Car-body plants and general fabricators need one floor-mounted machine that can carry a spot-welding gun or lift heavy pressings between stations. People can't hold these loads, and the smaller robots already on the line can't carry them. The product is a six-axis heavy-payload robot arm. It works two shifts a day indoors among weld spatter, dust and splashed water, and a falling load would endanger people nearby.

It bolts to a concrete floor or plinth and plugs into the customer's existing servo cabinet. The tool's power cable, signal cable and air hose must travel with the arm as far as its elbow. Fitters must be able to grease it without taking it apart.

The maker is a general machine builder. It has turning, milling, gear-cutting, heat-treatment, sheet-metal, welding and paint shops, and regional suppliers of castings, forgings, mouldings, drives and electrics.

| Need | Target or limit |
|---|---|
| Volume | 600 a year |
| Payload at the tool face | 166 kg |
| Reach, first axis to wrist centre | 2,654 mm |
| Speeds, axes 1 to 6 | 100, 90, 95, 150, 150, 220 °/s |
| Turn at the base | ±180° |
| Tilt of the hand | at least ±120° |
| Repeatability | ±0.3 mm |
| Robot mass, for existing lifting gear | 1,100 kg |
| Plinth for the foot | 1,150 × 950 mm |
| Tool face | ISO 9409-1-125-6-M10 |
| Supply | 200 V, three-phase |
| Protection | IP54 |
| Safety, ISO 10218-1 | load held if power fails; axes 1 to 3 physically limited |
| Works cost, without cabinet | €35,000 |

The designer's answer:

**What full stretch asks of the joints**

1. **Link lengths.** Axis 2 stands 414 mm ahead of axis 1. The lower arm is 880 mm long, but it stops 80° forward of upright and so gives 867 mm. The wrist centre lies 1,305 mm ahead of axis 3 and 430 mm above it, so 1,374 mm away. 414 + 867 + 1,374 = 2,655 mm. With axis 2 at 400 mm the reach would be 13 mm short.

2. **Drives.** At full stretch the payload alone loads axis 2 with 166 × 9.81 × 2.47 = 4,020 N m. With the arm's own weight I estimate 8,990 N m. "Motor gives" is rated torque × ratio × efficiency (0.8, or 0.75 through mitre gears).

| Axis | Payload's static load, N m | Reducer rated, N m | Motor gives, N m | Motor speed at target, rpm |
|---|---|---|---|---|
| 1 | none | 3,100 | 4,980 | 2,967 |
| 2 | 4,020 | 9,000 | 11,200 | 3,000 |
| 3 | 2,600 | 4,900 | 5,180 | 2,929 |
| 4 | 366 | 980 | 1,180 | 3,071 |
| 5 | 366 | 1,000 | 1,150 | 3,184 |
| 6 | from offset tools | 600 | 730 | 2,970 |

Motors 1 to 3 run to 3,000 rpm and the wrist motors to 4,500. Each drive may peak at 2.5 times its reducer's rating. Axis 1 carries no gravity load, so its torque only has to speed up and brake the arm.

**Carrying the arm without a counterweight**

3. **No balancer.** A cylinder that takes half the gravity moment at a 200 mm lever must push 4,495 / 0.2 = 22 kN. It needs strong pivots on two castings and adds mass and cost. An 11 kW motor holds the whole moment at 80% of its rated torque, so the balancer goes.

4. **One lower arm, beside the centre plane.** A fork of two arms needs a second casting and a second set of bearings. With one arm, reducers 2 and 3 face it and their motors sit on the opposite side of the same wall, on the axis. The price is twist: 490 kg hangs 0.307 m to the side, giving 1,480 N m. The arm is therefore a closed box about 410 × 150 mm with 8 mm walls. At axis 2's peak of 22,500 N m it bends at about 26 MPa.

5. **Iron below, aluminium above.** Base, turret and lower arm are ductile iron, more than twice as stiff as aluminium at the same size. From the elbow outward the castings are A356, because iron would weigh about 2.6 times as much where each kilogram has the longest lever.

6. **Cycloidal reducers with built-in main bearings.** A planetary box with 3 arcmin of play on axis 1 would let the wrist wander 2.3 mm, and would need a separate main bearing.

**Driving a wrist that holds no motors**

7. **Three wrist motors behind the elbow.** Moving motors 5 and 6 to the wrist shifts 24 kg by 1.5 m and adds 350 N m at axis 2, which has 10 N m to spare. It also sends their cables through a joint that turns ±360°. Three concentric shafts run through the forearm instead: a 56/42 mm tube, a 36/21 mm tube and an 18 mm bar.

8. **Gears down both cheeks.** Mitre gears in the neck turn two drives outward. Spur gears under the side covers bring them to the tilt axis, and a third mitre pair passes axis 6 forward. The nose has a radius of 103 mm and clears the fork's 45° flanks by 3 mm at ±135°.

9. **Cost decides the fast gears.** Grinding teeth would add an operation to 3,600 gears a year. The six gears at the motors are cut from 42CrMo4 already tempered to 30 HRC and finish-hobbed from ground bores. No quench follows to distort them. They will be louder than ground gears. Cost also limits the arm to three motor sizes.

**A full turn with the cables inside**

10. **Hollow axis 1.** A motor on the axis would block the middle. Motor 1 stands 187.5 mm behind it and drives a 125-tooth centre gear from 25 teeth. A 70 mm harness passes through a tube with a 100 mm bore.

11. **A stop that swings.** A fixed stop and lug take up part of the circle. A padded lever in the base is laid over by the turret's lug from either side, which leaves ±180° free. Axes 2 and 3 end on cast lugs with TPU pads, 0.5° past their ranges.

12. **Outside lines.** The cables cross shoulder and elbow in slack bows, held by clamps on aluminium brackets. The tool's lines end at an outlet block on the elbow. Air bypasses the junction box.

**Making 600 a year**

- **Nine castings:** sand cast, with 1.5° draft where faces need it and 2 to 3 mm of stock for machining. Cores form the hollow beams and gear rooms. Weldments would need many seams and stress relief; metal dies cost more than this volume repays.
- **Wrist gears:** 16MnCr5, hobbed or milled, then case-hardened. Bores and bearing seats are ground.
- **Shafts, hubs, trunnion, tool flange:** turned or sawn steel; the long shafts are ground at both ends.
- **Boxes, hood, bands, brackets:** laser-cut, then bent or rolled. No press tools.
- **Arm cover:** vacuum-formed ABS, on one cheap mould.
- **Bought:** motors with brakes and absolute encoders, reducers, bearings, seals, clamps, connectors.

**Assembly and service**

1. Fit the cable tube and stop lever to the base. Lower the turret on with reducer 1, then fit motor 1.
2. Fit reducer 2 and its motor, then the lower arm.
3. Build the elbow with reducer 3 and its motor, and bolt it to the arm.
4. Slide the tilting body into the fork, then insert hub and trunnion from outside. Fit gears and covers.
5. Join wrist and forearm on the bench, bolt them to the elbow, and fit the wrist motors.
6. Fit panel, boxes, brackets, hoses, cables and covers. Grease, and zero each axis with a 6 mm gauge pin.

Grease inlets and outlets are reached from outside. Plugs on reducers 2 and 3 would lie behind the arm cover, which six screws hold, and one on reducer 6 behind the tool. Hoses therefore lead the first two outlets to plugs in the lower arm's rims, and a drilled way through the tool flange leads the third to a sunk screw in its rim. The encoder battery changes from outside the panel. Stop pads, and the lever of axis 1, are renewed after a crash at speed.

**Check against the brief**

- Volume: processes suit 600 a year.
- Payload: to be tested. With the load centred at the tool face, reducer 2 has only 10 N m left by estimate. A load centred 100 mm further out adds 163 N m and exceeds its rating at full stretch. Reducer 2 therefore needs a higher rating.
- Reach: met, 2,655 mm with axis 2 at its forward limit.
- Speeds: met by gearing; to be tested loaded. Motor 2 is at its speed limit, and lifting at full reach takes about 1.6 times its rated power for a short time. Its maker must confirm 56 N m at 3,000 rpm.
- Base turn: ±180° by its stop, but the tool power cable's loop to the junction box stands in the path of the turret's cheek and must be lowered.
- Hand tilt: met, ±135°.
- Repeatability: to be tested.
- Mass: missed. I estimate 1,256 kg, 14% over. It must be hoisted in two parts, split between lower arm and elbow: 490 − 166 = 324 kg, and 932 kg. Does the buyer accept that? Lifting points must then be set round each part's centre of mass.
- Plinth: met, 1,007 × 840 mm. The anchors' pull is still to be worked out. The junction box overhangs the foot's rear by about 570 mm with its glands.
- Tool face and supply: met, six M10 on 125 mm and 200 V three-phase. The buyer must say whether the existing cabinet can give motor 2 its 60 A.
- Tool lines to the elbow: met.
- Greasing without dismantling: met. Arm cover and tool stay on while old grease leaves axes 2, 3 and 6.
- IP54: missed in part, and to be tested on drives, gear cases and plugs. Base and arm tray are open, drained ducts. The battery board and the panel connectors' backs lie in that base and miss IP54; they need a sealed box. Whether it and its cables fit between panel and harness clamp is still to be checked.
- Weld spatter: not shown. The ABS cover and fabric sleeves are exposed and must be proved or changed.
- Safety: missed in part, and brakes and stops are to be tested. A powered overrun of axis 3 may squash its pad until the upper arm touches the turret. With the lower arm far back, only the controller keeps the cable bracket off the turret. Axis 3 must stop sooner at both ends, to keep upper arm and bracket off the turret with its pads flat, and axis 2's rear stop must keep the bracket clear; the three angles have to be worked out. Motor 2's brake must hold 8,990 / 200 = 45 N m; its rating isn't set. At full speed and stretch the payload alone brings 2,100 J to axis 1's stop, whose pad takes 1,860 J: enlarge it, or work out what the lever absorbs.
- Two-shift life: to be worked out for reducers, bearings and gears, then tested.
- Cost: not costed; the parts list must be priced first. Three motor sizes, finish-hobbed gears, sand castings and no balancer serve it.

**Open points**

The model below still lacks these changes.

- Holding up release: reducer 2's rating, the stops of axes 1 to 3, the cable loop, lifting points for the two parts, and the sealed box.

design.py (build123d, millimetres) builds the pieces and their assembly, and ends with product, the parts list, where each made piece names the folder of its shop programs. Its other words: bodies: what moves as one, the first standing still; joins: how the copies of a body hold; joints: a tree, each at 0 in the pose drawn; stops: copies that meet at the end of a range; couples: gears, screws, belts and cables; followers: pushed along until they touch; cables: drawn only; order: each copy with the way it comes from, and how far; show: about six seconds of the product at work; stands: false if it is held, hung or bolted down; mounted: what a wall, door or bench holds; pushed: stays until it is moved on; yearly: how many are made in a year; spec: the ratings, loads, sizes and flows of such a product; drives: what moves each axis; tools: tool points with their payload. Part 1 of 5:

FILE: design.py
"""Six-axis heavy-payload robot: 166 kg at 2654 mm, with three wrist motors behind the elbow."""

import math
from functools import cache
from typing import NamedTuple

from build123d import *


# ---------------------------------------------------------------- axes
OFFSET = 414  # axis 1 to axis 2
SHOULDER_Z = 800  # floor to axis 2
ARM = 880  # axis 2 to axis 3
RISE = 430  # axis 3 to the forearm line
FOREARM = 1305  # axis 3 to the wrist centre, along that line
HAND = 225  # wrist centre to the tool face
LEAN = 17  # the lower arm leans back; the forearm is level
ELBOW_X = -OFFSET + ARM * math.sin(math.radians(LEAN))
ELBOW_Z = SHOULDER_Z + ARM * math.cos(math.radians(LEAN))

# ---------------------------------------------------------------- shop practice
STOCK, BACK_STOCK = 3, 2  # on machined faces of castings, and under the washers of a flange's screws
DRAFT = 1.5
WALL = 12
PLAY = 0.04  # comes off a spigot or a shaft in a locating fit
EASY = 0.13  # the play of a large spigot in a milled bore
TIGHT = 0.036  # goes on to a pressed shaft
SLIP = 0.02  # comes off a shaft where a keyed or pinned hub slides on, g6
FIRM = 0.012  # goes on to a bearing's journal, k5, or comes off its bore, M6
BACKLASH, RUN_OUT = 0.02, 0.0005  # a tooth is thinned by these shares of module and pitch radius; the slow teeth in the wrist are hardened as cut, not ground
SHIM = 0.5  # one on each side of a mitre gear's bearing pair; trading thickness between the two sets the mesh
CLIP_PLAY = 0.15  # of a circlip in its groove; the shims take it up
DOWELS, REAM, ZERO_PIN = {8: 20, 12: 30, 20: 60}, 0.02, 6  # ISO 2338 lengths by diameter; under or over size of their holes; the gauge pin that zeroes each axis
CROSS_PIN, COILED_PIN = 6, 6.09  # hole and pin: ISO 8748 coiled pins, 30 kN in double shear, which give to the offset between holes that were drilled apart
CORD, CORD_GROOVE, CORD_CORNER = 2, (2.7, 1.5), 2.8  # O-rings: cord, width and depth of a face groove, and the chamfer that holds one round a spigot
JIG_POINT = 118  # of the drills used in jigs
PITCH = {3: 0.5, 4: 0.7, 5: 0.8, 6: 1, 8: 1.25, 10: 1.5, 12: 1.75, 16: 2}
CLEAR = {3: 3.4, 4: 4.5, 5: 5.5, 6: 6.6, 8: 9, 10: 11, 12: 13.5, 16: 17.5}
HEAD = {3: 5.5, 4: 7, 5: 8.5, 6: 10, 8: 13, 10: 16, 12: 18, 16: 24}
WASHERS = {10: (10.5, 20, 2), 16: (17, 30, 3)}  # ISO 7089: bore, outside, thickness
PORT, PORT_PITCH = 10, 1  # grease ports M10x1
GLAND, UNION, GLAND_PITCH = 32, 20, 1.5  # threads of the cable glands, and of the air coupling and battery socket
CLINCH = {4: (5.4, 7.9, 2), 6: (8.7, 11, 4)}  # self-clinching nuts: hole, body, height
CLAMPS = {70: (94, 121, 93), 54: (66, 86, 66), 42: (52, 71, 58)}  # DIN 3015-1 groups 7, 6 and 5, by bore: distance of the screws, length, height
UP, DOWN, NEAR, FAR, REAR, FRONT = (0, 0, 1), (0, 0, -1), (0, -1, 0), (0, 1, 0), (1, 0, 0), (-1, 0, 0)


def face(out, x=0, y=0, z=0):
    """A face of a piece, by its outward normal and a point."""
    return Plane((x, y, z), x_dir=FAR if abs(out[0]) > 0.9 else REAR, z_dir=out)


def polar(radius, angle):
    return radius * math.cos(math.radians(angle)), radius * math.sin(math.radians(angle))


def radial(radius, z, angle=90):
    """A face on a round piece's flank, for a cross hole."""
    return Plane((*polar(radius, angle), z), UP, (*polar(1, angle), 0))


def grid(x, y, at=(0, 0)):
    return [(at[0] + i * x / 2, at[1] + j * y / 2) for i, j in ((-1, -1), (1, -1), (1, 1), (-1, 1))]


def shifted(spots, *places):
    return [(a + x, b + y) for a, b in places for x, y in spots]


class Bolts(NamedTuple):
    """A bolt circle that straddles its dowel, which stands at the angle turn."""
    circle: float
    count: int
    size: int
    turn: float = 0

    @property
    def spots(self):
        return [polar(self.circle / 2, self.turn + 360 * (k + 0.5) / self.count) for k in range(self.count)]

    @property
    def dowel(self):
        return [polar(self.circle / 2, self.turn)], 12 if self.size > 10 else 8


class Holes(NamedTuple):
    """Like holes in one face; depth is that of the full diameter or of the thread."""
    face: Plane
    spots: list
    d: float
    depth: float
    pitch: float = 0  # tapped
    reamed: bool = False
    sink: tuple = None  # counterbore: diameter, depth
    runout: float = 0  # drilled beyond the reamer
    point: float = 140  # of the drill

    @property
    def drill(self):
        return round(self.d - (self.pitch or self.reamed * (0.5 if self.d > 13 else 0.3)) + 0.001, 1)

    @property
    def drill_depth(self):
        return self.depth + 3 * self.pitch + self.runout

    def places(self, lift=0, on=Location()):
        return [on * self.face.location * Pos(x, y, lift) for x, y in self.spots]


def tapped(where, spots, size, depth, through=False, pitch=None):
    pitch = pitch or PITCH[size]
    return Holes(where, spots, size, depth + 2.5 * pitch * through, pitch)


def clearance(where, spots, size, thickness, sink=0):
    return Holes(where, spots, CLEAR[size], thickness + 1, sink=(CLEAR[size] + size * 2 // 3 + 0.5, sink) if sink else None)


def ports(where, spots, thickness):
    return tapped(where, spots, PORT, thickness, True, PORT_PITCH)


def dowel_seat(where, spots, d, depth=None, runout=2):
    """The holes that dowels are pressed into."""
    return Holes(where, spots, d - REAM, depth or DOWELS[d] / 2, reamed=True, runout=runout)


def dowel_way(where, spots, d, depth=None, runout=0):
    """The holes that slide over them."""
    return Holes(where, spots, d + REAM, (depth or DOWELS[d] / 2) + 1, reamed=True, runout=runout)


def zero_hole(where, spot, depth):
    """One of two holes, on the two links of an axis, that line up at its mastering angle"""
    return Holes(where, [spot], ZERO_PIN, depth, reamed=True)


class Seat(NamedTuple):
    """A round milled face or bore: all metal between the diameters goes, from the face up to rise."""
    face: Plane
    d: float
    rise: float
    inner: float = 0
    fit: bool = False  # finished to size, with a lead-in at the top
    groove: bool = False
    lead: float = 0.5
    behind: bool = False  # cut from the flange's other side


class Flat(NamedTuple):
    """A milled rectangle about the face's origin; it runs out at both ends of its length."""
    face: Plane
    length: float
    width: float
    rise: float


class Gear(NamedTuple):
    module: float
    teeth: int

    @property
    def pitch_r(self):
        return self.module * self.teeth / 2

    @property
    def tip_r(self):
        return self.pitch_r + self.module

    @property
    def thinned(self):
        return round(BACKLASH * self.module + RUN_OUT * self.pitch_r, 2)


class Reducer(NamedTuple):
    """A two-stage cycloidal reducer; z = 0 is the seat of its case flange, +z points to the carrier's face."""
    flange: float
    thick: float
    spigot: float
    back: float
    nose: float
    out: float
    carrier: float
    case_bolts: Bolts
    carrier_bolts: Bolts
    sleeve: float
    ratio: float
    rated: float
    kg: float
    ring: float = 0  # bore of the O-ring in the carrier's face
    outlet: tuple = ()  # place of the grease outlet in the carrier
    recess: float = 0  # pilot bore in the carrier's face

    @property
    def floor(self):
        """The back of the carrier's flange."""
        return self.out - 3 * self.carrier_bolts.size


class Motor(NamedTuple):
    """An AC servo motor; z = 0 is its flange, +z points along the shaft."""
    frame: float
    thick: float
    pilot: float
    bolts: Bolts
    shaft: float
    reach: float
    end_screw: int
    stator: float
    brake: float
    encoder: float
    cap: float
    socket: float
    plug: int
    kw: float
    torque: float
    kg: float


class Pad(NamedTuple):
    """A buffer of hard polyurethane, 55 Shore D. It gives about a fifth of its thickness at 17 MPa and two fifths at 36, and has then taken 7 J a cm3."""
    wide: float
    long: float
    thick: float

    @property
    def screws(self):
        return [(0, -self.long / 4), (0, self.long / 4)]


class Stop(NamedTuple):
    """A lug cast on the lower arm, with a pad on each end; root and top are its y."""
    radius: float
    angle: float
    long: float
    root: float
    top: float
    pad: Pad

    @property
    def wide(self):
        return self.pad.wide + 3

    def pad_angles(self, start=0, end=0):
        """The middles of the two pads, once the lug has turned back by start and on by end."""
        reach = math.degrees((self.long + self.pad.thick) / 2 / self.radius)
        return self.angle + start - reach, self.angle + end + reach


# ---------------------------------------------------------------- bought drives
REDUCER_1 = Reducer(450, 32, 370, 53, 62, 72, 320, Bolts(414, 16, 12), Bolts(250, 12, 16), 136, 35.6, 3100, 80, 200)
REDUCER_2 = Reducer(440, 32, 380, 110, 54, 86, 335, Bolts(410, 16, 16), Bolts(280, 12, 16), 62, 200, 9000, 157, outlet=(0, -80))
REDUCER_3 = Reducer(325, 28, 280, 45, 80, 92, 240, Bolts(302, 16, 12), Bolts(196, 12, 16), 52, 185, 4900, 57, outlet=(0, -45))
REDUCER_4 = Reducer(270, 20, 226, 14, 100, 121, 206, Bolts(248, 12, 10), Bolts(184, 16, 10), 72, 36.75, 980, 22, 150)
REDUCER_5 = Reducer(232, 16, 190, 31, 36, 41, 160, Bolts(211, 12, 8), Bolts(110, 12, 10), 36, 57, 1000, 13, 125, recess=80)
OUTLET_6, OUTLET_RING = (52, 75), 14  # radius and angle of the grease outlet that runs on through the tool flange; bore of the O-ring round it
REDUCER_6 = Reducer(206, 14, 160, 14, 60, 68, 140, Bolts(184, 12, 8), Bolts(104, 6, 10, 15), 36, 81, 600, 9, outlet=polar(*OUTLET_6))
MAIN_MOTOR = Motor(176, 20, 114.3, Bolts(200, 4, 12), 35, 79, 12, 200, 55, 45, 120, 112, 40, 5.5, 35, 30)
SHOULDER_MOTOR = Motor(220, 20, 200, Bolts(235, 4, 12), 42, 79, 12, 250, 60, 45, 120, 125, 58, 11, 70, 58)  # with no balancer, it holds the whole arm
WRIST_MOTOR = Motor(130, 14, 110, Bolts(145, 4, 8), 24, 55, 8, 165, 50, 35, 60, 48, 23, 2.5, 12, 12)
MOTORS = {"Main": MAIN_MOTOR, "Shoulder": SHOULDER_MOTOR, "Wrist": WRIST_MOTOR}
BEARINGS = {"6007": (35, 62, 14), "6208": (40, 80, 18), "6826": (130, 165, 18), "6903": (17, 30, 7), "6911": (55, 80, 13),
            "6920": (100, 140, 20), "16006": (30, 55, 9), "7907 DB": (35, 55, 20), "7910 DB": (50, 72, 24)}
SLIDING = ("6208", "6826", "6920")  # one ring of these meets its seat blind, and has a sliding fit
WAVE_SPRING, WAVE_ROOM = (150, 164, 0.8, 6), 3  # bore, outside, strip, waves; its fitted height
NEEDLES = (18, 24, 16)  # HK1816.2RS
LOCK_NUTS, NUT_PITCH = {35: (30, 38, 45, 7), 50: (45, 56, 65, 10)}, 1.5  # DIN 981 KM6 and KM9, by the bearing's bore: thread, face, outside, height
SHAFT_CLIPS = {30: (28.6, 1.5, 1.6), 40: (37.5, 1.75, 1.85)}  # DIN 471: groove, clip, groove width
BORE_CLIPS = {55: (58, 2, 2.15), 72: (75, 2.5, 2.65), 80: (83.5, 2.5, 2.65)}  # DIN 472
KEYS = {20: (6, 6, 3.5), 24: (8, 7, 4), 35: (10, 8, 5), 42: (12, 8, 5), "tube": (10, 8, 4)}  # DIN 6885: width, height, depth in the shaft

# ---------------------------------------------------------------- base
FOOT, APRON = 40, 20  # thicknesses
FRONT_LOBE, REAR_LOBE = (-310, 315, 105), (275, 285, 88)  # x, y, radius
BODY_R, BODY_TOP = 264, 230
SIDE_X, SIDE_Y, SIDE_TOP = (-178, 170), 343, 212
TUNNEL_X, TUNNEL_Y, TUNNEL_TOP = 385, 255, 288
APRON_X, APRON_Y = 592, 325
CARRIER_1_Z = 250
BOSS_1_UNDER = 215
ANCHORS = [(x, s * y) for x, y in ((-365, 290), (-290, 372), (240, 322), (315, 312)) for s in (-1, 1)]  # M20 anchors
BASE_PINS = [(-310, -300), (-310, 300)]
FOOT_POCKET = [(-308, 30), (-195, 30), (-195, 235), (-308, 200)]  # under the front of the foot
BASE_WALL, BASE_ROOF, BASE_RIBS, BASE_RIB = 9, 14, 10, 8  # wall and roof of the drum; number and thickness of the ribs between them
BASE_DRAINS = [polar(205, 360 * k / BASE_RIBS) for k in range(BASE_RIBS) if k % 5]
HARNESS_D, HARNESS_DOOR, SILL_X = 70, (136, 140), 400  # the harness enters the drum by a door, from its clamp on a sill under the hood
HARNESS_SAG, HARNESS_BEND = 55, 3 * HARNESS_D  # its lowest height, and the radius at which it rises into the tube
DRAIN_R, DRAIN_ANGLE, DRAIN_Z, DRAIN_BOSS = 66, 144, 110, 20  # a hose leads the old grease of axis 1 from under the reducer to a plug in the drum's wall
BEARING_RELIEF = (148, 3)  # under the inner ring of the centre gear's lower bearing: diameter, depth
SIDE_SCREWS = grid(310, 172)
SIDE_MIDDLE = (sum(SIDE_X) / 2, SIDE_TOP / 2 + 1)
SWITCH_AT, SWITCH_HOLES = (335, -222), 44
HOOD_X = (388, 588)
HOOD_SCREWS = grid(135, 572, (sum(HOOD_X) / 2, 0))
PANEL_X, PANEL_SCREWS = 585, [(558, -150), (558, 150)]
BEAM_SCREWS = [(x, y) for x in (355, PANEL_SCREWS[0][0]) for y in (-66, 66)]  # of the beam under the junction box
CABLE_TUBE, CABLE_TUBE_Z = 110, (BOSS_1_UNDER, 513)

# ---------------------------------------------------------------- turret
TABLE_Z, TABLE_TOP = 400, 500
TABLE_FRONT, TABLE_REAR, TABLE_Y = 438, 400, 362
TABLE_ROOF = 8
SKIRT_R, SKIRT_Z, SKIRT_POCKETS = 300, 245, 14
SKIRT_BEAD = (5, 26)  # round its lower edge: how far it stands out, height
DECK_UNDER, DECK_Z = 478, 510  # the deck carries motor 1
SEAT_1_Z = CARRIER_1_Z + REDUCER_1.out
CENTRE_GEAR, SWIVEL_PINION = Gear(2.5, 125), Gear(2.5, 25)
MOTOR_1_X = CENTRE_GEAR.pitch_r + SWIVEL_PINION.pitch_r
CENTRE_GEAR_Z, CENTRE_GEAR_WIDE, CENTRE_BOLTS = 405, 26, Bolts(164, 8, 6)
SLEEVE_1_FLANGE, SLEEVE_1_BORE = 190, 116
CENTRE_BEARING_Z = CENTRE_GEAR_Z + 32
CHEEK_R, CHEEK_NEAR, CHEEK_FAR = 272, -170, 20
RECESS_R = 259  # round reducer 2
SEAT_2_Y, MOTOR_2_Y, MOTOR_2_BOSS, TURRET_WALL = -120, 26, 140, 9
CHEEK = [(-OFFSET, SHOULDER_Z, CHEEK_R), (-458, 556, 135), (-395, 426, 24), (-92, 440, 24)]  # circles that its outline wraps
CHEEK_HEEL, CHEEK_WEBS = 520, [(CHEEK_NEAR, CHEEK_NEAR + WALL), (CHEEK_FAR - 14, CHEEK_FAR)]  # the tail is solid up to the first; the webs under its walls
CHEEK_POSTS = [polar(208, a) for a in (-11, 95, 211, 270)]  # join the cheek's walls, and feed the ring of reducer 2 as it freezes
RAIL_R, RAIL_ANGLES, RAIL_THICK = 416, [168 + 7 * k for k in range(10)], 12.7
DOG_HOLES, DOG_HIGH = (0, 6), 45  # each dog takes this rail hole and the next
GUARD_SCREWS = [polar(250, a) for a in (120, 140, 160)]
CHEEK_SCREWS = [(110, -150), (177, -8)]  # in its rim: angle, y
TABLE_SCREWS = [(-160, 445), (145, 445)]
TURRET_PLATE_Y, TURRET_FOOT_SCREWS = -235, [(165, -195), (270, -195)]
STAY_Z, STAY_SCREWS = 830, [(-40, -95), (40, -95)]  # of the clamp that turns the harness with the turret

# ---------------------------------------------------------------- ranges, from the pose as drawn, and hard stops
RANGE_2 = (-80 - LEAN, 60 - LEAN)
RANGE_3 = (-70, 150 - RANGE_2[1])
# Axes 2 and 3 end on lugs cast in one with their links; a pad meets them so many degrees past the range
OVERRUN, PAD_GRIP = 0.5, 13  # the second: what the screws of a pad hold; their heads lie below its stroke
STOP_2, STOP_3 = Stop(238, 90, 105, -178, -52, Pad(30, 120, 70)), Stop(187, 234, 100, -234, -125, Pad(38, 80, 50))
CHEEK_LUG, CHEEK_STOP, ZERO_2_Y = 60, 18, -149  # length of the cheek's lugs, and of the webs that carry them on across its hollow
# Axis 1 ends on a lever in the base, which the turret's lug lays over either way, so that a whole turn is free
LEVER_Y, LEVER_Z, LEVER_SWING, LEVER_PIN = 249, 60, 16, 20
LEVER_WIDE, LEVER_LONG, LEVER_THICK, LEVER_SLOT, LEVER_CHEEK = 50.8, 215, 38.1, 40, 10.5
PAD_1, LEVER_PAD = Pad(38, 100, 70), 112  # the second: pivot to the pads' middle
LUG_1_WIDE, LUG_1_Z, ZERO_1 = 40, 248, (324, 360 / SKIRT_POCKETS)  # the last: radius and angle of the zeroing hole

# ---------------------------------------------------------------- lower arm: z along it, x to its rear
POT_R, HEAD_R, BEAM = 275, 248, (-232, 178)
HUB_2_Y, HUB_3_Y, BEAM_FAR, TRAY_Y, COVER_Y = -176, -204, -232, -382, -470
SEAT_3_Y, MOTOR_3_Y = -120, 24
CARRIER_2_Y, CARRIER_3_Y = SEAT_2_Y - REDUCER_2.out, SEAT_3_Y - REDUCER_3.out
HUB_PLATE, HUB_2_FACE, HUB_3_FACE, HUB_BORES = 30, 360, 284, (200, 156)
FLANKS, FLANK_WALL = [(140, 765), (250, 680)], 14  # between these the arm's front and rear flank come out to the cover
SHOULDER_GAP, HEAD_GAP, TRAY_EDGE = -126, 178, 6  # the tray's rims end at these angles, so that the cables sweep clear of them; the round on the rear flank's ends
SHOULDER_RING, HEAD_RING, TRAY_RIM = 264, 226, 10
SHOULDER_BAND, SHOULDER_BAND_SCREWS = (150, 360 + SHOULDER_GAP), (180, 214)  # angles from the arm's rear
HEAD_BAND, HEAD_BAND_SCREWS = (HEAD_GAP, 209), (185, 202)
BAND_THICK, BAND_WIDE = 1.52, 76
COVER_THICK, COVER_DEEP, COVER_DRAFT, COVER_SCREWS = 4, 24, 3, (320, 470, 620)
COVER_PLAY, COVER_HOLE, COVER_FOAM = 2, 7, (5, 12, 3)  # room on each side of the cast spigot, and the foam washers that fill it: bore, outside, thickness
ARM_CLAMPS = [(-60, 400, 54, 90), (-155, 400, 54, 90), (-25, 620, 54, 90), (-120, 620, 54, 90)]  # x, z, bore, angle of the cable
ARM_WALL = 8
HEAD_RIBS, HEAD_RIB, HEAD_MOUTH = 10, 7, 330  # the ribs that tie the hub of axis 3 to the rim and to both walls; the hole over that hub

# ---------------------------------------------------------------- elbow housing: origin on axis 3
ELBOW_R, ELBOW_FAR = 212, 29
ELBOW_NECK = [(0, 0, ELBOW_R), (10, 290, 58), (-55, 295, 55), (-72, 190, 110)]  # circles that its outline wraps
CASE_R, CASE_Y, CASE_TOP = 174, 147, 207
CASE_FRONT, CASE_REAR, CASE_MOUTH, MOUTH_DEEP = -116, 74, 256, 16
CASE_WALLS, MOTOR_3_WALL, ELBOW_WEB, ELBOW_RIM = (45, 26), 33, 20, 13  # the first three keep their threads blind or long enough
NECK_ROOM = [(0, 0, ELBOW_R - ELBOW_RIM), (45, 175, 60), (-75, 135, 92)]  # circles that the neck's hollow wraps
NECK_WALL, NECK_WALL_Z, NECK_BLEND = (8, 20), -20, 12  # the far wall that closes the neck to a box, from this height up; the radius of its corners
FOREARM_BOLTS = Bolts(310, 12, 16)
FOREARM_SCREWS = [polar(FOREARM_BOLTS.circle / 2, a + b) for a in (0, 180) for b in (-64, -38, -12, 12, 38, 64)]
ROLL_WHEEL, ROLL_PINION, TILT_WHEEL, TILT_PINION = Gear(2, 117), Gear(2, 35), Gear(2, 105), Gear(2, 47)
UPPER_MOTOR_Y = 70
UPPER_MOTOR_Z = math.sqrt((ROLL_WHEEL.pitch_r + ROLL_PINION.pitch_r) ** 2 - UPPER_MOTOR_Y ** 2)
WRIST_MOTORS = [(-UPPER_MOTOR_Y, UPPER_MOTOR_Z), (UPPER_MOTOR_Y, UPPER_MOTOR_Z), (0, 0)]  # axes 4, 5, 6
ELBOW_PLATE_Y, ELBOW_FOOT_SCREWS = -92, [(-130, -50), (-130, 35)]  # the cable bracket swings past motor 1
OUTLET_SCREWS = [(-29, RISE + 115), (-29, RISE + 170)]
ELBOW_DRAINS = [(-125, 170), (40, 216), (0, -180)]

# ---------------------------------------------------------------- forearm and wrist: distances behind the wrist centre
FOREARM_FRONT, FOREARM_REAR = 621, FOREARM + CASE_FRONT
TUBE_R, FRONT_FLANGE, REAR_FLANGE = 97, (170, 25), (172, 30)  # radius, thickness
TUBE_WALL, BULKHEAD, SHAFT_SEAL = 8, (84, 98), (55, 72, 8)  # the bulkhead keeps the grease in reducer 4
EYE_AT = FOREARM - 297
BELL_BOLTS, BELL_LONG = Bolts(314, 16, 8), 113
CARRIER_4 = FOREARM_FRONT - REDUCER_4.out
NECK_R, NECK_FLANGE, NECK_END, NECK_PILOT = 72, (115, 26), 446, 112
MOTOR_FACE = FOREARM + CASE_REAR
ROLL_BEARING, ROLL_TEETH, TILT_TEETH = 1167, (1238, 1258), (1275, 1293)
PINION_END = MOTOR_FACE - 17
PINION_BEARING = 1300  # the long pinion of axis 4 has a bearing of its own
APEX = 212  # where the mitre gears in the neck meet
ROLL_SHAFT, TILT_SHAFT, FLANGE_SHAFT = (581, 1242), (APEX + 84, TILT_TEETH[1]), (APEX + 28, MOTOR_FACE - 57)
COUPLING = (1296, 1365)
CHEEK_ENDS, WRIST_R = (-12, 140), 122
FORK_Y, CAVITY_Y, RIM_Y = 109, 123, 155
GASKET, GASKET_SEATED, WRIST_COVER = 1, 0.8, 6.35
COVER_SPOTS = ([(CHEEK_ENDS[k] + s * x, y) for k, s in ((0, -1), (1, 1)) for x, y in (polar(109, a) for a in (-90, -54, -18, 18, 54, 90))]
               + [(sum(CHEEK_ENDS) / 2, y) for y in (-109, 109)])
COVER_PORTS = [(0, -70), (0, 70)]
HUB_SPIGOT, HUB_FLANGE, HUB_CIRCLE = 140, (178, 7), 160
HUB_SCREWS, HUB_DOWELS = ([polar(HUB_CIRCLE / 2, 22.5 * k) for k in range(1, 16) if bool(k % 4) == screwed] for screwed in (True, False))  # the idler's pin takes the first place
CROSS_GEAR, IDLER, CROSS_TEETH = Gear(2, 22), Gear(2, 84), (139.5, 154.5)
IDLER_X = CROSS_GEAR.pitch_r + IDLER.pitch_r
IDLER_BEARING_Y, CROSS_BEARING_Y, MITRE_WAY = 132.5, 80, 67.5  # the last: the bore behind a 7910 pair, which passes its nut and gear
IDLER_FOOT, IDLER_SPIGOT, IDLER_SCREWS = (70, 7), (25, 8), [polar(26, a) for a in (-100, -40, 40, 100)]  # of the idler's pin: diameter, height
LARGE_MITRE, SMALL_MITRE, MITRE_FACE = Gear(3, 21), Gear(3, 15), 9.5
MITRE_END, MITRE_PIN, MITRE_BORE = 52, 44, 17  # from the apex
DRUM_R, DRUM_Y, DRUM_BACK, BARREL_R = 152, 105, -56, 88
NOSE_R, NOSE = 103, 140
NOSE_WALL = 35
SEAT_5_Y = -(FORK_Y - 2 - REDUCER_5.out)
SUPPORT_Y, NOSE_BEARING = 77, 84
TOOL_CIRCLE, TOOL_BORE, TOOL_SPIGOT, TOOL_PIN = 125, 80, (160, 8), 10  # ISO 9409-1-125-6-M10
ZERO_4, ZERO_5, ZERO_6 = (123, 0), (81, -108), (92, 0)  # places of the zeroing holes

# ---------------------------------------------------------------- frames of the links
ON_SHOULDER = Pos(-OFFSET, 0, SHOULDER_Z)
ON_ARM = ON_SHOULDER * Rot(0, LEAN, 0)
ON_ELBOW = Pos(ELBOW_X, 0, ELBOW_Z)
ON_WRIST = ON_ELBOW * Pos(-FOREARM, 0, RISE)


# ================================================================ features
def outline(points):
    """A face through corners (x, y); a third number rounds the corner, a negative one chamfers it."""
    edges, ends = [], []
    for before, corner, after in zip(points[-1:] + points[:-1], points, points[1:] + points[:1]):
        here, size = Vector(corner[:2]), corner[2] if len(corner) > 2 else 0
        back, on = ((Vector(p[:2]) - here).normalized() for p in (before, after))
        half = math.radians(back.get_angle(on)) / 2
        reach = size / math.tan(half) if size > 0 else -size
        ends.append((here + back * reach, here + on * reach))
        if size > 0:
            edges.append(Edge.make_three_point_arc(ends[-1][0], here + (back + on).normalized() * (size / math.sin(half) - size), ends[-1][1]))
        elif size < 0:
            edges.append(Edge.make_line(*ends[-1]))
    edges += [Edge.make_line(a[1], b[0]) for a, b in zip(ends, ends[1:] + ends[:1]) if (a[1] - b[0]).length > 1e-6]
    shape = Face(Wire(edges))
    return shape if shape.normal_at().Z > 0 else -shape


def wrap(circles):
    """A face whose rim runs anticlockwise round circles (x, y, radius), as a belt would."""
    ways = [math.degrees(math.atan2(b[1] - a[1], b[0] - a[0]) - math.acos((a[2] - b[2]) / math.dist(a[:2], b[:2]))) for a, b in zip(circles, circles[1:] + circles[:1])]
    on = lambda c, angle: Vector(c[:2]) + Vector(polar(c[2], angle))
    edges = []
    for k, c in enumerate(circles):
        start, sweep = ways[k - 1], (ways[k] - ways[k - 1]) % 360
        edges += [Edge.make_three_point_arc(*(on(c, start + sweep * t) for t in (0, 0.5, 1))), Edge.make_line(on(c, ways[k]), on(circles[(k + 1) % len(circles)], ways[k]))]
    return Face(Wire(edges))


def box(x0, x1, y0, y1, corner=0):
    return [(x0, y0, corner), (x1, y0, corner), (x1, y1, corner), (x0, y1, corner)]


def disc(radius, x=0, y=0):
    return Pos(x, y) * Face(Wire.make_circle(radius))


def sector(inner, outer, start, end):
    """Part of a ring, between two angles."""
    rims = [Edge.make_three_point_arc(*(polar(r, a) for a in (start, (start + end) / 2, end))) for r in (inner, outer)]
    shape = Face(Wire(rims + [Edge.make_line(polar(inner, a), polar(outer, a)) for a in (start, end)]))
    return shape if shape.normal_at().Z > 0 else -shape


def spin(profile, on=Plane.XY, mode=Mode.ADD):
    """Revolves a profile of (radius, height) corners about the normal of a face."""
    revolve(on.location * Plane.XZ.location * outline(profile), Axis(on.origin, on.z_dir), mode=mode)


def ring(inner, outer, z0, z1, edge=0):
    return [(inner / 2, z0, edge * bool(inner)), (outer / 2, z0, edge), (outer / 2, z1, edge), (inner / 2, z1, edge * bool(inner))]


def side_view(sketch, y0, y1, draft=0, mode=Mode.ADD):
    """Extrudes an (x, z) sketch from y0 to y1; with draft it narrows on the way."""
    extrude(Plane.XZ.offset(-y0) * sketch, abs(y1 - y0), dir=(0, y1 - y0, 0), taper=draft, mode=mode)


def plan_view(sketch, z0, z1, draft=0, mode=Mode.ADD):
    extrude(Plane.XY.offset(z0) * sketch, abs(z1 - z0), dir=(0, 0, z1 - z0), taper=draft, mode=mode)


def slope(height):
    return abs(height) * math.tan(math.radians(DRAFT))


def lying(edges, axis, value):
    """The edges that lie wholly at one x, y or z."""
    k = "xyz".index(axis)
    return ShapeList(e for e in edges if all(abs(tuple(e @ t)[k] - value) < 1e-3 for t in (0, 0.3, 0.6, 1)))


def blend(builder, radius, *spots):
    """Rounds the corner whose middle lies nearest to each spot."""
    edges = builder.edges()
    fillet([min(edges, key=lambda e: (e @ 0.5 - Vector(spot)).length) for spot in spots], radius)


@cache
def bit(d, depth, drill, drill_depth, sink, angle):
    """The room that a hole takes, with the drill's point."""
    mouth = [(sink[0] / 2, STOCK), (sink[0] / 2, -sink[1]), (d / 2, -sink[1])] if sink else [(d / 2, STOCK)]
    foot = [(d / 2, -depth)] + [(drill / 2, -depth)] * (drill < d) + [(drill / 2, -drill_depth)] * (drill_depth > depth)
    point = drill / 2 / math.tan(math.radians(angle / 2)) * (drill <= 25)
    return Solid.revolve(Plane.XZ * outline([(0, STOCK), *mouth, *foot, (0, -drill_depth - point)]), 360, Axis.Z)


def machine(*features):
    """Cuts seats, flats and holes into the part that is being built."""
    for f in features:
        if isinstance(f, Seat):
            mouth = [(f.d / 2, f.rise - f.lead), (f.d / 2 + f.lead, f.rise)] if f.fit else [(f.d / 2, f.rise)]
            spin([(f.inner / 2, 0), (f.d / 2, 0), *mouth, (f.inner / 2, f.rise)], f.face, Mode.SUBTRACT)
        elif isinstance(f, Flat):
            extrude(f.face * Face.make_rect(f.length, f.width), f.rise, dir=f.face.z_dir, mode=Mode.SUBTRACT)
        else:
            add([p * bit(f.d, f.depth, f.drill, f.drill_depth, f.sink, f.point) for p in f.places()], mode=Mode.SUBTRACT)


def clip_groove(where, bore):
    return Seat(where, BORE_CLIPS[bore][0], BORE_CLIPS[bore][2], groove=True)


def washer_seat(where, radius, bolts):
    """The back of a flange, faced under the washers of its screws."""
    return Seat(where, 2 * radius + 4, 6, bolts.circle - WASHERS[bolts.size][1] - 2, behind=True)


def journal(d):
    return (d + FIRM) / 2


def housing(d):
    return (d - FIRM) / 2


def pilot(d):
    """A milled bore for the h7 spigot of a bought unit."""
    return d + EASY - PLAY


def bearing_seat(where, name, rise):
    return Seat(where, 2 * housing(BEARINGS[name][1]), rise, fit=True)


def sliding_seat(where, name, rise):
    """G7, for an outer ring that goes in blind, on its shaft."""
    return Seat(where, BEARINGS[name][1] + PLAY, rise, fit=True)


def grooved(table, d, z, way=1):
    """Profile corners of a circlip groove that starts at z; the profile runs up (1) or down (-1) there."""
    bottom, _, wide = table[d]
    top = journal(d) if bottom < d else housing(d)
    return [(top, z), (bottom / 2, z), (bottom / 2, z + wide), (top, z + wide)][::way]


def nut_seat(bore, z, way):
    """Rising profile corners of the relief and thread for a lock nut that stands above (1) or below (-1) a bearing's face at z."""
    d, _, _, high = LOCK_NUTS[bore]
    corners = [(journal(bore), -1, -0.5), (d / 2 - 1.2, -1), (d / 2 - 1.2, 1.65), (d / 2, 1.65), (d / 2, high + 1), (d / 2 - 1, high + 2)]
    return [(r, z + way * h, *edge) for r, h, *edge in corners][::way]


def half_tooth(gear, pitch_r, radius):
    """Half the angle, in radians, that a 20 degree involute tooth takes at a radius."""
    base = pitch_r * math.cos(math.radians(20))
    involute = lambda r: math.tan(a := math.acos(min(base / r, 1))) - a
    return (math.pi * gear.module / 2 - gear.thinned) / 2 / pitch_r + involute(pitch_r) - involute(radius)


def cut_teeth(gear, z0, z1):
    """Spur teeth, the first of them on +x."""
    root, top = gear.pitch_r - 1.25 * gear.module, gear.tip_r + 0.2
    low = max(root, gear.pitch_r * math.cos(math.radians(20)))
    flank = [(r, 180 / gear.teeth - math.degrees(half_tooth(gear, gear.pitch_r, r))) for r in (low, 0.6 * low + 0.4 * top, top)]
    edges = [Edge.make_line(polar(r, -a), polar(r, a)) for r, a in ((root, flank[0][1]), flank[-1])]
    for side in (-1, 1):
        edges.append(Edge.make_three_point_arc(*(polar(r, side * a) for r, a in flank)))
        if low > root:
            edges.append(Edge.make_line(polar(root, side * flank[0][1]), polar(low, side * flank[0][1])))
    gap = Solid.extrude(Pos(0, 0, z0 - 0.5) * Face(Wire(edges)), (0, 0, z1 - z0 + 1))
    add([Rot(0, 0, 360 * (k + 0.5) / gear.teeth) * gap for k in range(gear.teeth)], mode=Mode.SUBTRACT)


MITRE_TIP, MITRE_ROOT = 0.85, -1.15  # stub teeth, in modules from the pitch cone


def cone_point(gear, height, toe=False):
    """Radius and distance from the apex of a point on a mitre gear's heel or toe, so many modules above the pitch cone."""
    size = 1 - toe * MITRE_FACE / (gear.pitch_r * math.sqrt(2))
    return tuple((gear.pitch_r + s * height * gear.module / math.sqrt(2)) * size for s in (1, -1))


def mitre_gap(gear):
    """Corners of a tooth gap at the heel, about +x; every line of its flanks runs to the apex."""
    back = gear.pitch_r * math.sqrt(2)
    side = []
    for height in (MITRE_ROOT, -0.9, -0.55, -0.2, 0.15, 0.5, MITRE_TIP + 0.1):
        radius, depth = cone_point(gear, height)
        arc = back + height * gear.module
        half = math.pi / gear.teeth - half_tooth(gear, back, arc) * arc / radius - (height == MITRE_ROOT) * 0.4 / radius
        side.append(Vector(*polar(radius, math.degrees(half)), depth))
    return [Vector(p.X, -p.Y, p.Z) for p in side[::-1]] + side


def cut_mitre_teeth(gear):
    toe = 1 - (MITRE_FACE + 1) / (gear.pitch_r * math.sqrt(2))
    gap = Solid.make_loft([Wire.make_polygon([p * size for p in mitre_gap(gear)]) for size in (toe, 1.03)], ruled=True)
    add([Rot(0, 0, 360 * (k + 0.5) / gear.teeth) * gap for k in range(gear.teeth)], mode=Mode.SUBTRACT)


def mitre_head(gear):
    """Profile corners from inside the toe, over the tips, to the back of the teeth."""
    return [cone_point(gear, -2, True), cone_point(gear, MITRE_TIP, True), cone_point(gear, MITRE_TIP), cone_point(gear, -2.2)]


class Keyway(NamedTuple):
    """A slot on +x of a shaft or hub, with its floor at a radius."""
    wide: float
    floor: float
    z0: float
    z1: float


def hub_keyway(d, z0, z1, kind=None):
    wide, high, deep = KEYS[kind or d]
    return Keyway(wide, d / 2 - deep + high + 0.3, z0, z1)


def keyseat(d, z0, long, kind=None):
    wide, _, deep = KEYS[kind or d]
    return Keyway(wide, d / 2 - deep, z0, z0 + long)


def cut_keyway(way):
    plan_view(outline(box(0, way.floor, -way.wide / 2, way.wide / 2)), way.z0, way.z1, mode=Mode.SUBTRACT)


def cut_keyseat(*ways):
    for way in ways:
        extrude(face(REAR, way.floor) * outline(box(-way.wide / 2, way.wide / 2, way.z0, way.z1, way.wide / 2)), 15, dir=REAR, mode=Mode.SUBTRACT)


class Panel(NamedTuple):
    """A face of a sheet piece: corners anticlockwise, cut holes (x, y, d), windows, flanges, tapped holes (x, y, size) and clinch nuts (x, y, size, 1 on top or -1 below)."""
    corners: list
    holes: list = ()
    windows: list = ()
    flanges: list = ()
    taps: list = ()
    nuts: list = ()

    @property
    def cut_holes(self):
        return [*self.holes, *((x, y, CLINCH[size][0]) for x, y, size, _ in self.nuts)]


class Flange(NamedTuple):
    """A panel bent from the edge a to b, up (90) or down (-90); its x runs from b to a and its y away from the bend."""
    a: tuple
    b: tuple
    angle: float
    panel: Panel


def bend_radius(thick):
    return round(thick * (2 if thick > 6 else 1.25), 1)


def flange_plane(on, flange, thick):
    """The axis of a flange's bend, and the flange's own plane."""
    along = on.from_local_coords(flange.a) - on.from_local_coords(flange.b)
    level = Plane(on.from_local_coords(flange.b), along, on.z_dir)
    axis = Axis(level.origin + on.z_dir * (thick + bend_radius(thick) if flange.angle > 0 else -bend_radius(thick)), along * math.copysign(1, flange.angle))
    turn = lambda v: v.rotate(Axis((0, 0, 0), axis.direction), abs(flange.angle))
    return level, axis, Plane(axis.position + turn(level.origin - axis.position), along, turn(on.z_dir))


def fold(panel, thick, on=Plane.XY):
    """Builds a sheet piece, panel by panel."""
    cuts = [disc(d / 2, x, y) for x, y, d in (*panel.cut_holes, *panel.taps)] + [outline(w) for w in panel.windows]
    extrude(on * Face(outline(panel.corners).outer_wire(), [c.outer_wire() for c in cuts]), thick, dir=on.z_dir)
    for flange in panel.flanges:
        level, axis, bent = flange_plane(on, flange, thick)
        revolve(level.location * Plane.XZ.location * outline(box(0, math.dist(flange.a, flange.b), 0, thick)), axis, abs(flange.angle))
        fold(flange.panel, thick, bent)


def nut_places(panel, thick, on=Plane.XY):
    own = [(size, on.location * Pos(x, y, thick * (side > 0)) * Rot(90 - 90 * side, 0, 0)) for x, y, size, side in panel.nuts]
    return own + [nut for flange in panel.flanges for nut in nut_places(flange.panel, thick, flange_plane(on, flange, thick)[2])]


def sized(spots, *sizes):
    return [(x, y, *sizes) for x, y in spots]


def clamp_screws(clamps):
    """A clamp: x, y, bore, and the angle of its cable."""
    return [(x + dx, y + dy) for x, y, bore, angle in clamps for dx, dy in (polar(CLAMPS[bore][0] / 2, angle + s) for s in (-90, 90))]


def lug_end(on, angle, side, high, back):
    """The drafted face at the start (-1) or end (1) of a stop, set back from the radius at an angle; x is that radius."""
    return on.location * Rot(0, 0, angle) * Pos(0, -side * back) * Rot(side * (math.copysign(DRAFT, high) - 90), 0, 0)


def stop_lug(on, stop, angles, high, tie=0):
    """A lug that stands on a face, between two pads whose middles lie at the angles; tie widens it outward into a wall."""
    inner, outer = stop.radius - stop.wide / 2, stop.radius + stop.wide / 2 + tie
    back = stop.pad.thick / 2 - slope(on.origin.Y - stop.root)
    with BuildPart() as p:
        spin([(inner, 0), (outer, 0), (outer - slope(high), high), (inner + slope(high), high)], on)
        for side, angle in zip((-1, 1), angles):
            split(bisect_by=Plane(lug_end(on, angle, side, high, back)), keep=Keep.BOTTOM)
    return p.part


def pad_taps(on, pad):
    return tapped(Plane(on), pad.screws, 6, 14)


def lip(long, high, corner=3, **cuts):
    return Panel([(0, 0), (long, 0), (long, high, corner), (0, high, corner)], **cuts)


# ================================================================ base
@cache
def base_outside():
    with BuildSketch() as foot:
        add(outline(box(-325, 330, -SIDE_Y + 12, SIDE_Y - 12)))
        add([disc(r, x, s * y) for x, y, r in (FRONT_LOBE, REAR_LOBE) for s in (-1, 1)])
        fillet([v for v in foot.vertices() if abs(v.X + 325) < 1], 130)
    with BuildPart() as p:
        plan_view(foot.sketch, -STOCK, FOOT, DRAFT)
        fillet(lying(p.edges(), "z", FOOT).filter_by(lambda e: e.center().X < -190), 6)
        plan_view(outline(box(300, APRON_X, -APRON_Y, APRON_Y, 15)), -STOCK, APRON, DRAFT)
        spin([(0, 0), (BODY_R + 20, 0), (BODY_R + 20, FOOT - 1), (BODY_R, FOOT + 1, 14), (BODY_R - slope(BODY_TOP - FOOT), BODY_TOP, 10),
              (178, BODY_TOP, 6), (176, CARRIER_1_Z + 5, 3), (0, CARRIER_1_Z + 5)])
        with BuildPart() as sides:
            plan_view(outline(box(SIDE_X[0] - slope(SIDE_TOP), SIDE_X[1] + slope(SIDE_TOP), -400, 400)), -STOCK, SIDE_TOP, DRAFT)
            fillet(lying(sides.edges(), "z", SIDE_TOP).filter_by(Axis.Y), 10)
            Box(600, 2 * SIDE_Y, 600, mode=Mode.INTERSECT)
        with BuildPart() as tunnel:
            plan_view(outline(box(185, TUNNEL_X + 40, -TUNNEL_Y - slope(TUNNEL_TOP), TUNNEL_Y + slope(TUNNEL_TOP), 14)), 0, TUNNEL_TOP, DRAFT)
            fillet(lying(tunnel.edges(), "z", TUNNEL_TOP), 5)
            split(bisect_by=face(FRONT, TUNNEL_X))
            spin([(0, BODY_TOP - 4), (SKIRT_R + 12, BODY_TOP - 4, 8), (SKIRT_R + 15, TUNNEL_TOP + 1), (0, TUNNEL_TOP + 1)], mode=Mode.SUBTRACT)
        blend(p, 10, *((0, s * BODY_R, SIDE_TOP) for s in (-1, 1)))
    return p.part


def lever_pocket(wall, low):
    """The V in which the stop lever swings; its flanks meet the lever's pads, and it drains at the bottom."""
    flank, foot = LEVER_WIDE / 2 + PAD_1.thick + wall, LEVER_PAD - PAD_1.long / 2 - 12 - wall
    side = [(LEVER_WIDE - 8 + wall, low), *(tuple((Rot(0, 0, -LEVER_SWING) * Pos(flank, up)).position)[:2] for up in (foot, LEVER_LONG))]
    return Pos(0, LEVER_Z) * outline(side + [(-x, z) for x, z in side[::-1]])


def drum_face(angle, z):
    return Plane(radial(BODY_R - slope(z - FOOT - 1), z, angle).location * Rot(0, DRAFT, 0))


@cache
def base_room():
    """A ribbed drum whose wall stands on the floor all round, with a box on each side and the harness tunnel behind"""
    inside, roof, boss = BODY_R - BASE_WALL, BODY_TOP - BASE_ROOF, BOSS_1_UNDER - STOCK
    drum = lambda radius, z: (radius - (z - FOOT) * slope(1), z)
    with BuildPart() as p:
        side_view(outline([(SIDE_X[0] + 2, -20), (SIDE_X[1] - 2, -20), (SIDE_X[1] - 8, SIDE_TOP - 8, 8), (SIDE_X[0] + 8, SIDE_TOP - 8, 8)]), -SIDE_Y + 14, SIDE_Y - 14)
        extrude(face(REAR, 194) * outline([(-TUNNEL_Y, -20), (TUNNEL_Y, -20), (TUNNEL_Y - 6, BODY_TOP - 14, 6), (6 - TUNNEL_Y, BODY_TOP - 14, 6)]), TUNNEL_X - 204, dir=REAR)
        for s in (-1, 1):
            plan_view(outline([(x, s * y, 12) for x, y in FOOT_POCKET]), -20, FOOT - 14)
        spin([(0, -30), drum(BODY_R, -30), drum(BODY_R, BODY_TOP), (0, BODY_TOP)], mode=Mode.SUBTRACT)
        with BuildPart():
            spin([(0, -20), drum(inside, -20), (*drum(inside, roof), 14), (170, roof), (160, boss), (CABLE_TUBE / 2 - STOCK, boss),
                  (CABLE_TUBE / 2 - STOCK, CARRIER_1_Z + 20), (0, CARRIER_1_Z + 20)])
            rib = Solid.extrude(Plane.XZ.offset(BASE_RIB / 2) * outline([(148, BODY_TOP), (150, boss - 30, 20), (BODY_R, 70), (BODY_R, BODY_TOP)]), (0, BASE_RIB, 0))
            add([Rot(0, 0, 360 * (k + 0.5) / BASE_RIBS) * rib for k in range(BASE_RIBS)], mode=Mode.SUBTRACT)
        extrude(face(REAR, inside) * outline(box(-HARNESS_DOOR[0] / 2, HARNESS_DOOR[0] / 2, -40, HARNESS_DOOR[1], 30)), 32, both=True)
        spin(ring(0, 26, -DRAIN_BOSS, -2), drum_face(DRAIN_ANGLE, DRAIN_Z), Mode.SUBTRACT)
        for s in (-1, 1):
            side_view(outline(box(SIDE_X[0] + 38, SIDE_X[1] - 38, 40, SIDE_TOP - 38, 20)), s * (SIDE_Y - 30), s * (SIDE_Y + 20))
        side_view(lever_pocket(WALL, -26), LEVER_Y - LEVER_SLOT / 2 - LEVER_CHEEK, LEVER_Y + LEVER_SLOT / 2 + LEVER_CHEEK, mode=Mode.SUBTRACT)
        side_view(lever_pocket(0, -42), LEVER_Y - LEVER_SLOT / 2, LEVER_Y + LEVER_SLOT / 2)
        plan_view(outline(box(240, TUNNEL_X - 10, -TUNNEL_Y + 11, TUNNEL_Y - 11, 10)) - disc(SKIRT_R + 25), 100, TUNNEL_TOP - 14)
        extrude(face(REAR, TUNNEL_X - 30) * outline(box(-215, 215, APRON, 240, 25)), 50, dir=REAR)
        plan_view(outline(box(TUNNEL_X + 10, 530, -225, 225, 25)) - outline(box(0, SILL_X + 15, -70, 70, 10)), -20, APRON + 10)
    return p.part


BASE_SIDE_TAPS = [tapped(face(out, SIDE_MIDDLE[0], s * SIDE_Y, SIDE_MIDDLE[1]), SIDE_SCREWS, 8, 14, True) for out, s in ((NEAR, -1), (FAR, 1))]
BASE_HOOD_TAPS, BASE_PANEL_TAPS = (tapped(face(UP, z=APRON), spots, 8, APRON, True) for spots in (HOOD_SCREWS, PANEL_SCREWS))
BASE_SWITCH_TAPS = tapped(face(UP, *SWITCH_AT, TUNNEL_TOP), [(0, -SWITCH_HOLES / 2 + 4), (SWITCH_HOLES / 2, 4)], 5, 14, True)
BASE_SWITCH_WAY = Holes(BASE_SWITCH_TAPS.face, [(10, -2)], 12, 16)
BASE_EARTH_TAP = tapped(face((0, *polar(1, 180 - DRAFT)), 320, -TUNNEL_Y - slope(TUNNEL_TOP - 243), 243), [(0, 0)], 12, WALL, True)
BASE_BOND_TAP, BASE_BEAM_TAPS = tapped(face(UP, z=APRON), [(470, -238)], 6, APRON, True), tapped(face(UP, z=TUNNEL_TOP), BEAM_SCREWS[:2], 6, 14, True)
BASE_TOOLING = Holes(face(UP, z=BODY_TOP), BASE_DRAINS, 9, BASE_ROOF + 6)
BASE_DOWEL, BASE_DRAIN_PORT = dowel_seat(face(UP, z=CARRIER_1_Z), *REDUCER_1.carrier_bolts.dowel), ports(face(DOWN, z=BOSS_1_UNDER), [polar(DRAIN_R, -DRAIN_ANGLE)], CARRIER_1_Z - BOSS_1_UNDER)
BASE_DRAIN_OUTLET = ports(drum_face(DRAIN_ANGLE, DRAIN_Z), [(0, 0)], DRAIN_BOSS)
BASE_PIVOT = dowel_seat(face(FAR, 0, LEVER_Y + LEVER_SLOT / 2 + LEVER_CHEEK, LEVER_Z), [(0, 0)], LEVER_PIN, LEVER_SLOT + 2 * LEVER_CHEEK + 1, 0)._replace(point=JIG_POINT)
BASE_CLAMP = (0, 0, HARNESS_D, 0)
BASE_CLAMP_TAPS = tapped(face(UP, SILL_X, 0, APRON), clamp_screws([BASE_CLAMP]), 6, 12)
BASE_CUTS = {
    "underside": [Flat(face(DOWN, 90), 1040, 880, 10), Seat(face(DOWN, z=BOSS_1_UNDER), 290, 6)],
    "top": [Seat(face(UP, z=CARRIER_1_Z), pilot(REDUCER_1.carrier), 5, fit=True), Seat(face(UP, z=CARRIER_1_Z - BEARING_RELIEF[1]), *BEARING_RELIEF),
            Seat(face(UP, z=BOSS_1_UNDER - 1), CABLE_TUBE, CARRIER_1_Z - BEARING_RELIEF[1] - BOSS_1_UNDER + 1, fit=True),
            clearance(face(UP, z=CARRIER_1_Z), REDUCER_1.carrier_bolts.spots, 16, CARRIER_1_Z - BOSS_1_UNDER), BASE_DOWEL],
    "jig": [Holes(face(UP, z=FOOT), ANCHORS, 24, FOOT + 1), Holes(face(UP, z=FOOT), BASE_PINS, 16, FOOT + 2, reamed=True),
            *BASE_SIDE_TAPS, BASE_HOOD_TAPS, BASE_PANEL_TAPS, BASE_BEAM_TAPS, BASE_SWITCH_TAPS, BASE_SWITCH_WAY, BASE_EARTH_TAP, BASE_BOND_TAP,
            BASE_DRAIN_PORT, BASE_DRAIN_OUTLET, BASE_PIVOT, BASE_CLAMP_TAPS, zero_hole(face(UP, z=TUNNEL_TOP), polar(*ZERO_1), 8)]}

def cast_and_cut(outside, room, cuts, *tooling):
    """A casting: its outer body less its cores, then the machined features."""
    with BuildPart() as p:
        add(outside)
        add(room, mode=Mode.SUBTRACT)
        machine(*tooling, *(f for group in cuts.values() for f in group))
    return p.part


def make_base():
    return cast_and_cut(base_outside(), base_room(), BASE_CUTS, BASE_TOOLING)


# ================================================================ turret
def at_shoulder(out, y):
    return face(out, -OFFSET, y, SHOULDER_Z)


def table_outline(inset=0):
    nose = disc(TABLE_FRONT - inset) & outline(box(-500, -100, -500, 500))
    return (disc(TABLE_REAR - inset) + nose + outline(box(-230, 150, -500, 500))) & outline(box(-500, 500, inset - TABLE_Y, TABLE_Y - inset)) & disc(TABLE_FRONT - inset)


def table_roof(top):
    return Plane.YZ * outline([(-400, 300), (400, 300), (400, top - slope(400)), (0, top), (-400, top - slope(400))])


# The end of each lug in the cheek that a pad meets, and the angle of that pad then.
CHEEK_STOPS = list(zip((1, -1), STOP_2.pad_angles(-LEAN - RANGE_2[1] - OVERRUN, OVERRUN - LEAN - RANGE_2[0])))


def cheek_stop(side, angle):
    return Plane(lug_end(at_shoulder(NEAR, STOP_2.root), angle, side, 1, STOP_2.pad.thick / 2))


def lug_way():
    """The slot in the floor of the cheek's recess, through which the arm's lug reaches into the hollow"""
    with BuildPart() as p:
        side_view(Pos(-OFFSET, SHOULDER_Z) * sector(REDUCER_2.flange / 2, RECESS_R - 1.5, CHEEK_STOPS[0][1], CHEEK_STOPS[1][1]), SEAT_2_Y - 2 * STOCK, STOP_2.top + 8)
        for side, angle in CHEEK_STOPS:
            with BuildPart():
                side_view(Pos(-OFFSET, SHOULDER_Z) * sector(REDUCER_2.flange / 2, RECESS_R - 1.5, *sorted((angle, angle - 15 * side))), SEAT_2_Y - 2 * STOCK, STOP_2.top + 8)
                split(bisect_by=cheek_stop(side, angle))
    return p.part


@cache
def turret_outside():
    with BuildPart() as p:
        plan_view(table_outline(), TABLE_Z, TABLE_TOP + 5)
        extrude(table_roof(TABLE_TOP), 500, both=True, mode=Mode.INTERSECT)
        fillet([e for e in p.edges() if min(v.Z for v in e.vertices()) > TABLE_Z + 50 and abs(e.center().Y) > 1], 7)
        spin([(0, SKIRT_Z), (SKIRT_R + SKIRT_BEAD[0], SKIRT_Z, 8), (SKIRT_R + SKIRT_BEAD[0], SKIRT_Z + SKIRT_BEAD[1], 6), (SKIRT_R, SKIRT_Z + sum(SKIRT_BEAD)), (SKIRT_R, TABLE_Z + 1), (0, TABLE_Z + 1)])
        plan_view(Rot(0, 0, ZERO_1[1]) * outline(box(SKIRT_R - 20, ZERO_1[0] + 9, -10, 10, 9)), TUNNEL_TOP + 5, TUNNEL_TOP + 21)
        with Locations((0, 0, 305)), PolarLocations(SKIRT_R + 16, SKIRT_POCKETS, 180 / SKIRT_POCKETS):
            Box(40, 64, 36, mode=Mode.SUBTRACT)
        for end, edge in ((CHEEK_NEAR, 5), (CHEEK_FAR, 8)):
            with BuildPart() as half:
                side_view(wrap(CHEEK), 0, end, DRAFT)
                fillet(lying(half.edges(), "y", end), edge)
        blend(p, 12, (-240, CHEEK_NEAR, TABLE_TOP))
        deck = outline(box(-85, 305, TABLE_Z + 60, DECK_Z + STOCK + slope(245)))
        side_view(deck, 0, -245, DRAFT)
        side_view(deck, 0, 110, DRAFT)
        blend(p, 6, *((x, y, TABLE_TOP) for x, y in ((305, -120), (305, 55), (110, 110))))
        shoulder = face(NEAR, -OFFSET, 0, SHOULDER_Z)
        rim, floor, back = -CHEEK_NEAR + 1, -SEAT_2_Y, -SEAT_2_Y - REDUCER_2.back - 5
        spin([(0, rim), (RECESS_R, rim), (RECESS_R - slope(rim - floor), floor + STOCK), (REDUCER_2.spigot / 2 - STOCK, floor + STOCK), (REDUCER_2.spigot / 2 - 6, back, 3), (0, back)], shoulder, Mode.SUBTRACT)
        spin([(0, -CHEEK_FAR - 1), (184, -CHEEK_FAR - 1), (182, -5, 6), (0, -5)], shoulder, Mode.SUBTRACT)
        spin([(0, -2), (MOTOR_2_BOSS, -2), (MOTOR_2_BOSS - 1, -MOTOR_2_Y - STOCK), (0, -MOTOR_2_Y - STOCK)], shoulder)
        for side, angle in CHEEK_STOPS:
            other = angle - side * math.degrees((CHEEK_LUG + STOP_2.pad.thick) / STOP_2.radius)
            add(stop_lug(at_shoulder(NEAR, SEAT_2_Y), STOP_2._replace(radius=STOP_2.radius + 2), sorted((angle, other)), SEAT_2_Y - CHEEK_NEAR - 2, 6))
    return p.part


@cache
def turret_room():
    """The ribbed underside, the gear chamber of axis 1 and the hollow cheek, whose two walls run on down to the ring of reducer 1"""
    bore, boss_2, low, wall = REDUCER_1.spigot / 2, REDUCER_2.spigot / 2, SKIRT_Z - 20, TURRET_WALL
    with BuildPart() as p:
        plan_view(table_outline(WALL), TABLE_Z + 18, TABLE_TOP)
        extrude(table_roof(TABLE_TOP - TABLE_ROOF), 500, both=True, mode=Mode.INTERSECT)
        plan_view(disc(116, MOTOR_1_X) + outline(box(140, 295, -220, -170, 20)), DECK_UNDER, TABLE_TOP, mode=Mode.SUBTRACT)
        plan_view(table_outline(WALL) & disc(RAIL_R - 24), TABLE_Z - 10, TABLE_Z + 20)
        side_view(disc(CHEEK_R - 11, -OFFSET, SHOULDER_Z), SEAT_2_Y + 18, CHEEK_FAR - wall)
        pedestal = wrap([(x, z, r - 12) for x, z, r in CHEEK]) - outline(box(-225, 0, 300, CHEEK_HEEL, 30))
        side_view(pedestal, SEAT_2_Y + 18, CHEEK_FAR - wall)
        side_view(pedestal - disc(CHEEK_R - 3, -OFFSET, SHOULDER_Z), CHEEK_NEAR + WALL, 0)
        side_view(outline(box(-680, -520, 492, 615)) - disc(CHEEK_R - 3, -OFFSET, SHOULDER_Z), -148, -22)  # the window in the pedestal
        spin([(0, CHEEK_NEAR), (boss_2 + 29, CHEEK_NEAR), (boss_2 + 29, SEAT_2_Y + 38), (boss_2 + 6, SEAT_2_Y + 46), (boss_2 + 4, CHEEK_FAR), (0, CHEEK_FAR)], at_shoulder(FAR, 0), Mode.SUBTRACT)
        for x, z in CHEEK_POSTS:
            side_view(disc(27, x - OFFSET, SHOULDER_Z + z), SEAT_2_Y, CHEEK_FAR, mode=Mode.SUBTRACT)
        for side, angle in CHEEK_STOPS:
            web = box(boss_2 - 2, CHEEK_R, *sorted(side * (y - STOP_2.root) for y in (SEAT_2_Y, CHEEK_FAR)))
            extrude(cheek_stop(side, angle) * outline(web), CHEEK_STOP, dir=-cheek_stop(side, angle).z_dir, mode=Mode.SUBTRACT)
        add(lug_way())
        spin(ring(2 * (SKIRT_R - wall), 2 * SKIRT_R, TABLE_Z - 20, TABLE_Z + 22), mode=Mode.SUBTRACT)
        spin(ring(0, 2 * (SKIRT_R - wall), low, TABLE_Z))
        spin([(0, SEAT_1_Z - STOCK), (230, SEAT_1_Z - STOCK), (230, 356, 5), (bore + 15, 364, 5), (bore + 15, TABLE_TOP), (0, TABLE_TOP)], mode=Mode.SUBTRACT)
        for y0, y1 in CHEEK_WEBS:
            skirt, nose = (-math.sqrt(r ** 2 - ((y0 + y1) / 2) ** 2) for r in (SKIRT_R - wall / 2, TABLE_FRONT))
            side_view(outline([(-100, 335), (skirt + 45, 335), (skirt, TABLE_Z - 25), (skirt, TABLE_Z + 5), (nose - 10, TABLE_Z + 5), (nose - 10, CHEEK_HEEL), (-100, CHEEK_HEEL)]), y0, y1, mode=Mode.SUBTRACT)
        plan_view(outline(box(-LUG_1_WIDE / 2, LUG_1_WIDE / 2, -SKIRT_R, -235)), LUG_1_Z, 354, mode=Mode.SUBTRACT)  # the lug that meets the stop lever
        plan_view(outline(box(-LUG_1_WIDE, LUG_1_WIDE, -SKIRT_R, -220)), SEAT_1_Z + 10, 354, mode=Mode.SUBTRACT)
        plan_view(disc(74, MOTOR_1_X), 362, TABLE_TOP, mode=Mode.SUBTRACT)
        plan_view(outline(box(MOTOR_1_X, TABLE_REAR, -24, 24)), TABLE_Z + 32, TABLE_TOP, mode=Mode.SUBTRACT)  # feeds the deck from the gate
        with Locations([Rot(0, 0, angle) * Pos(315, 0, (TABLE_Z + TABLE_TOP) / 2) for angle in (60, 120, 300)]):
            Box(240, 10, TABLE_TOP - TABLE_Z - 10, mode=Mode.SUBTRACT)
        boss = CENTRE_BEARING_Z - 2
        spin([(0, low), (bore - STOCK, low), (bore - STOCK, SEAT_1_Z + 18), (bore + 3, SEAT_1_Z + 22), (bore + 3, DECK_UNDER, 8), (97, DECK_UNDER, 8),
              (97, boss), (76, boss), (76, DECK_UNDER - 8), (61, DECK_UNDER + 6), (61, DECK_Z + 30), (0, DECK_Z + 30)])
        plan_view(disc(62, MOTOR_1_X), 378, DECK_UNDER - 1)
        plan_view(disc(MAIN_MOTOR.pilot / 2 - STOCK, MOTOR_1_X), 420, DECK_Z + 30)
    return p.part


TURRET_CASE_1_TAPS = tapped(face(DOWN, z=SEAT_1_Z), REDUCER_1.case_bolts.spots, 12, 22)
TURRET_CASE_2_TAPS = tapped(at_shoulder(NEAR, SEAT_2_Y), REDUCER_2.case_bolts.spots, 16, 27)
TURRET_MOTOR_1_TAPS = tapped(face(UP, MOTOR_1_X, 0, DECK_Z), MAIN_MOTOR.bolts.spots, 12, 19)
TURRET_MOTOR_2_TAPS = tapped(at_shoulder(FAR, MOTOR_2_Y), SHOULDER_MOTOR.bolts.spots, 12, 19)
TURRET_DOWELS = [dowel_seat(taps.face, *unit.case_bolts.dowel) for taps, unit in ((TURRET_CASE_1_TAPS, REDUCER_1), (TURRET_CASE_2_TAPS, REDUCER_2))]
TURRET_ZEROS = [zero_hole(face(DOWN, z=TUNNEL_TOP + 5), polar(ZERO_1[0], -ZERO_1[1]), 17), zero_hole(face(UP, z=SHOULDER_Z + CHEEK_R - STOCK), (-OFFSET, ZERO_2_Y), 16)]
TURRET_STAY_TAPS = tapped(face(UP, z=DECK_Z), STAY_SCREWS, 8, 18)
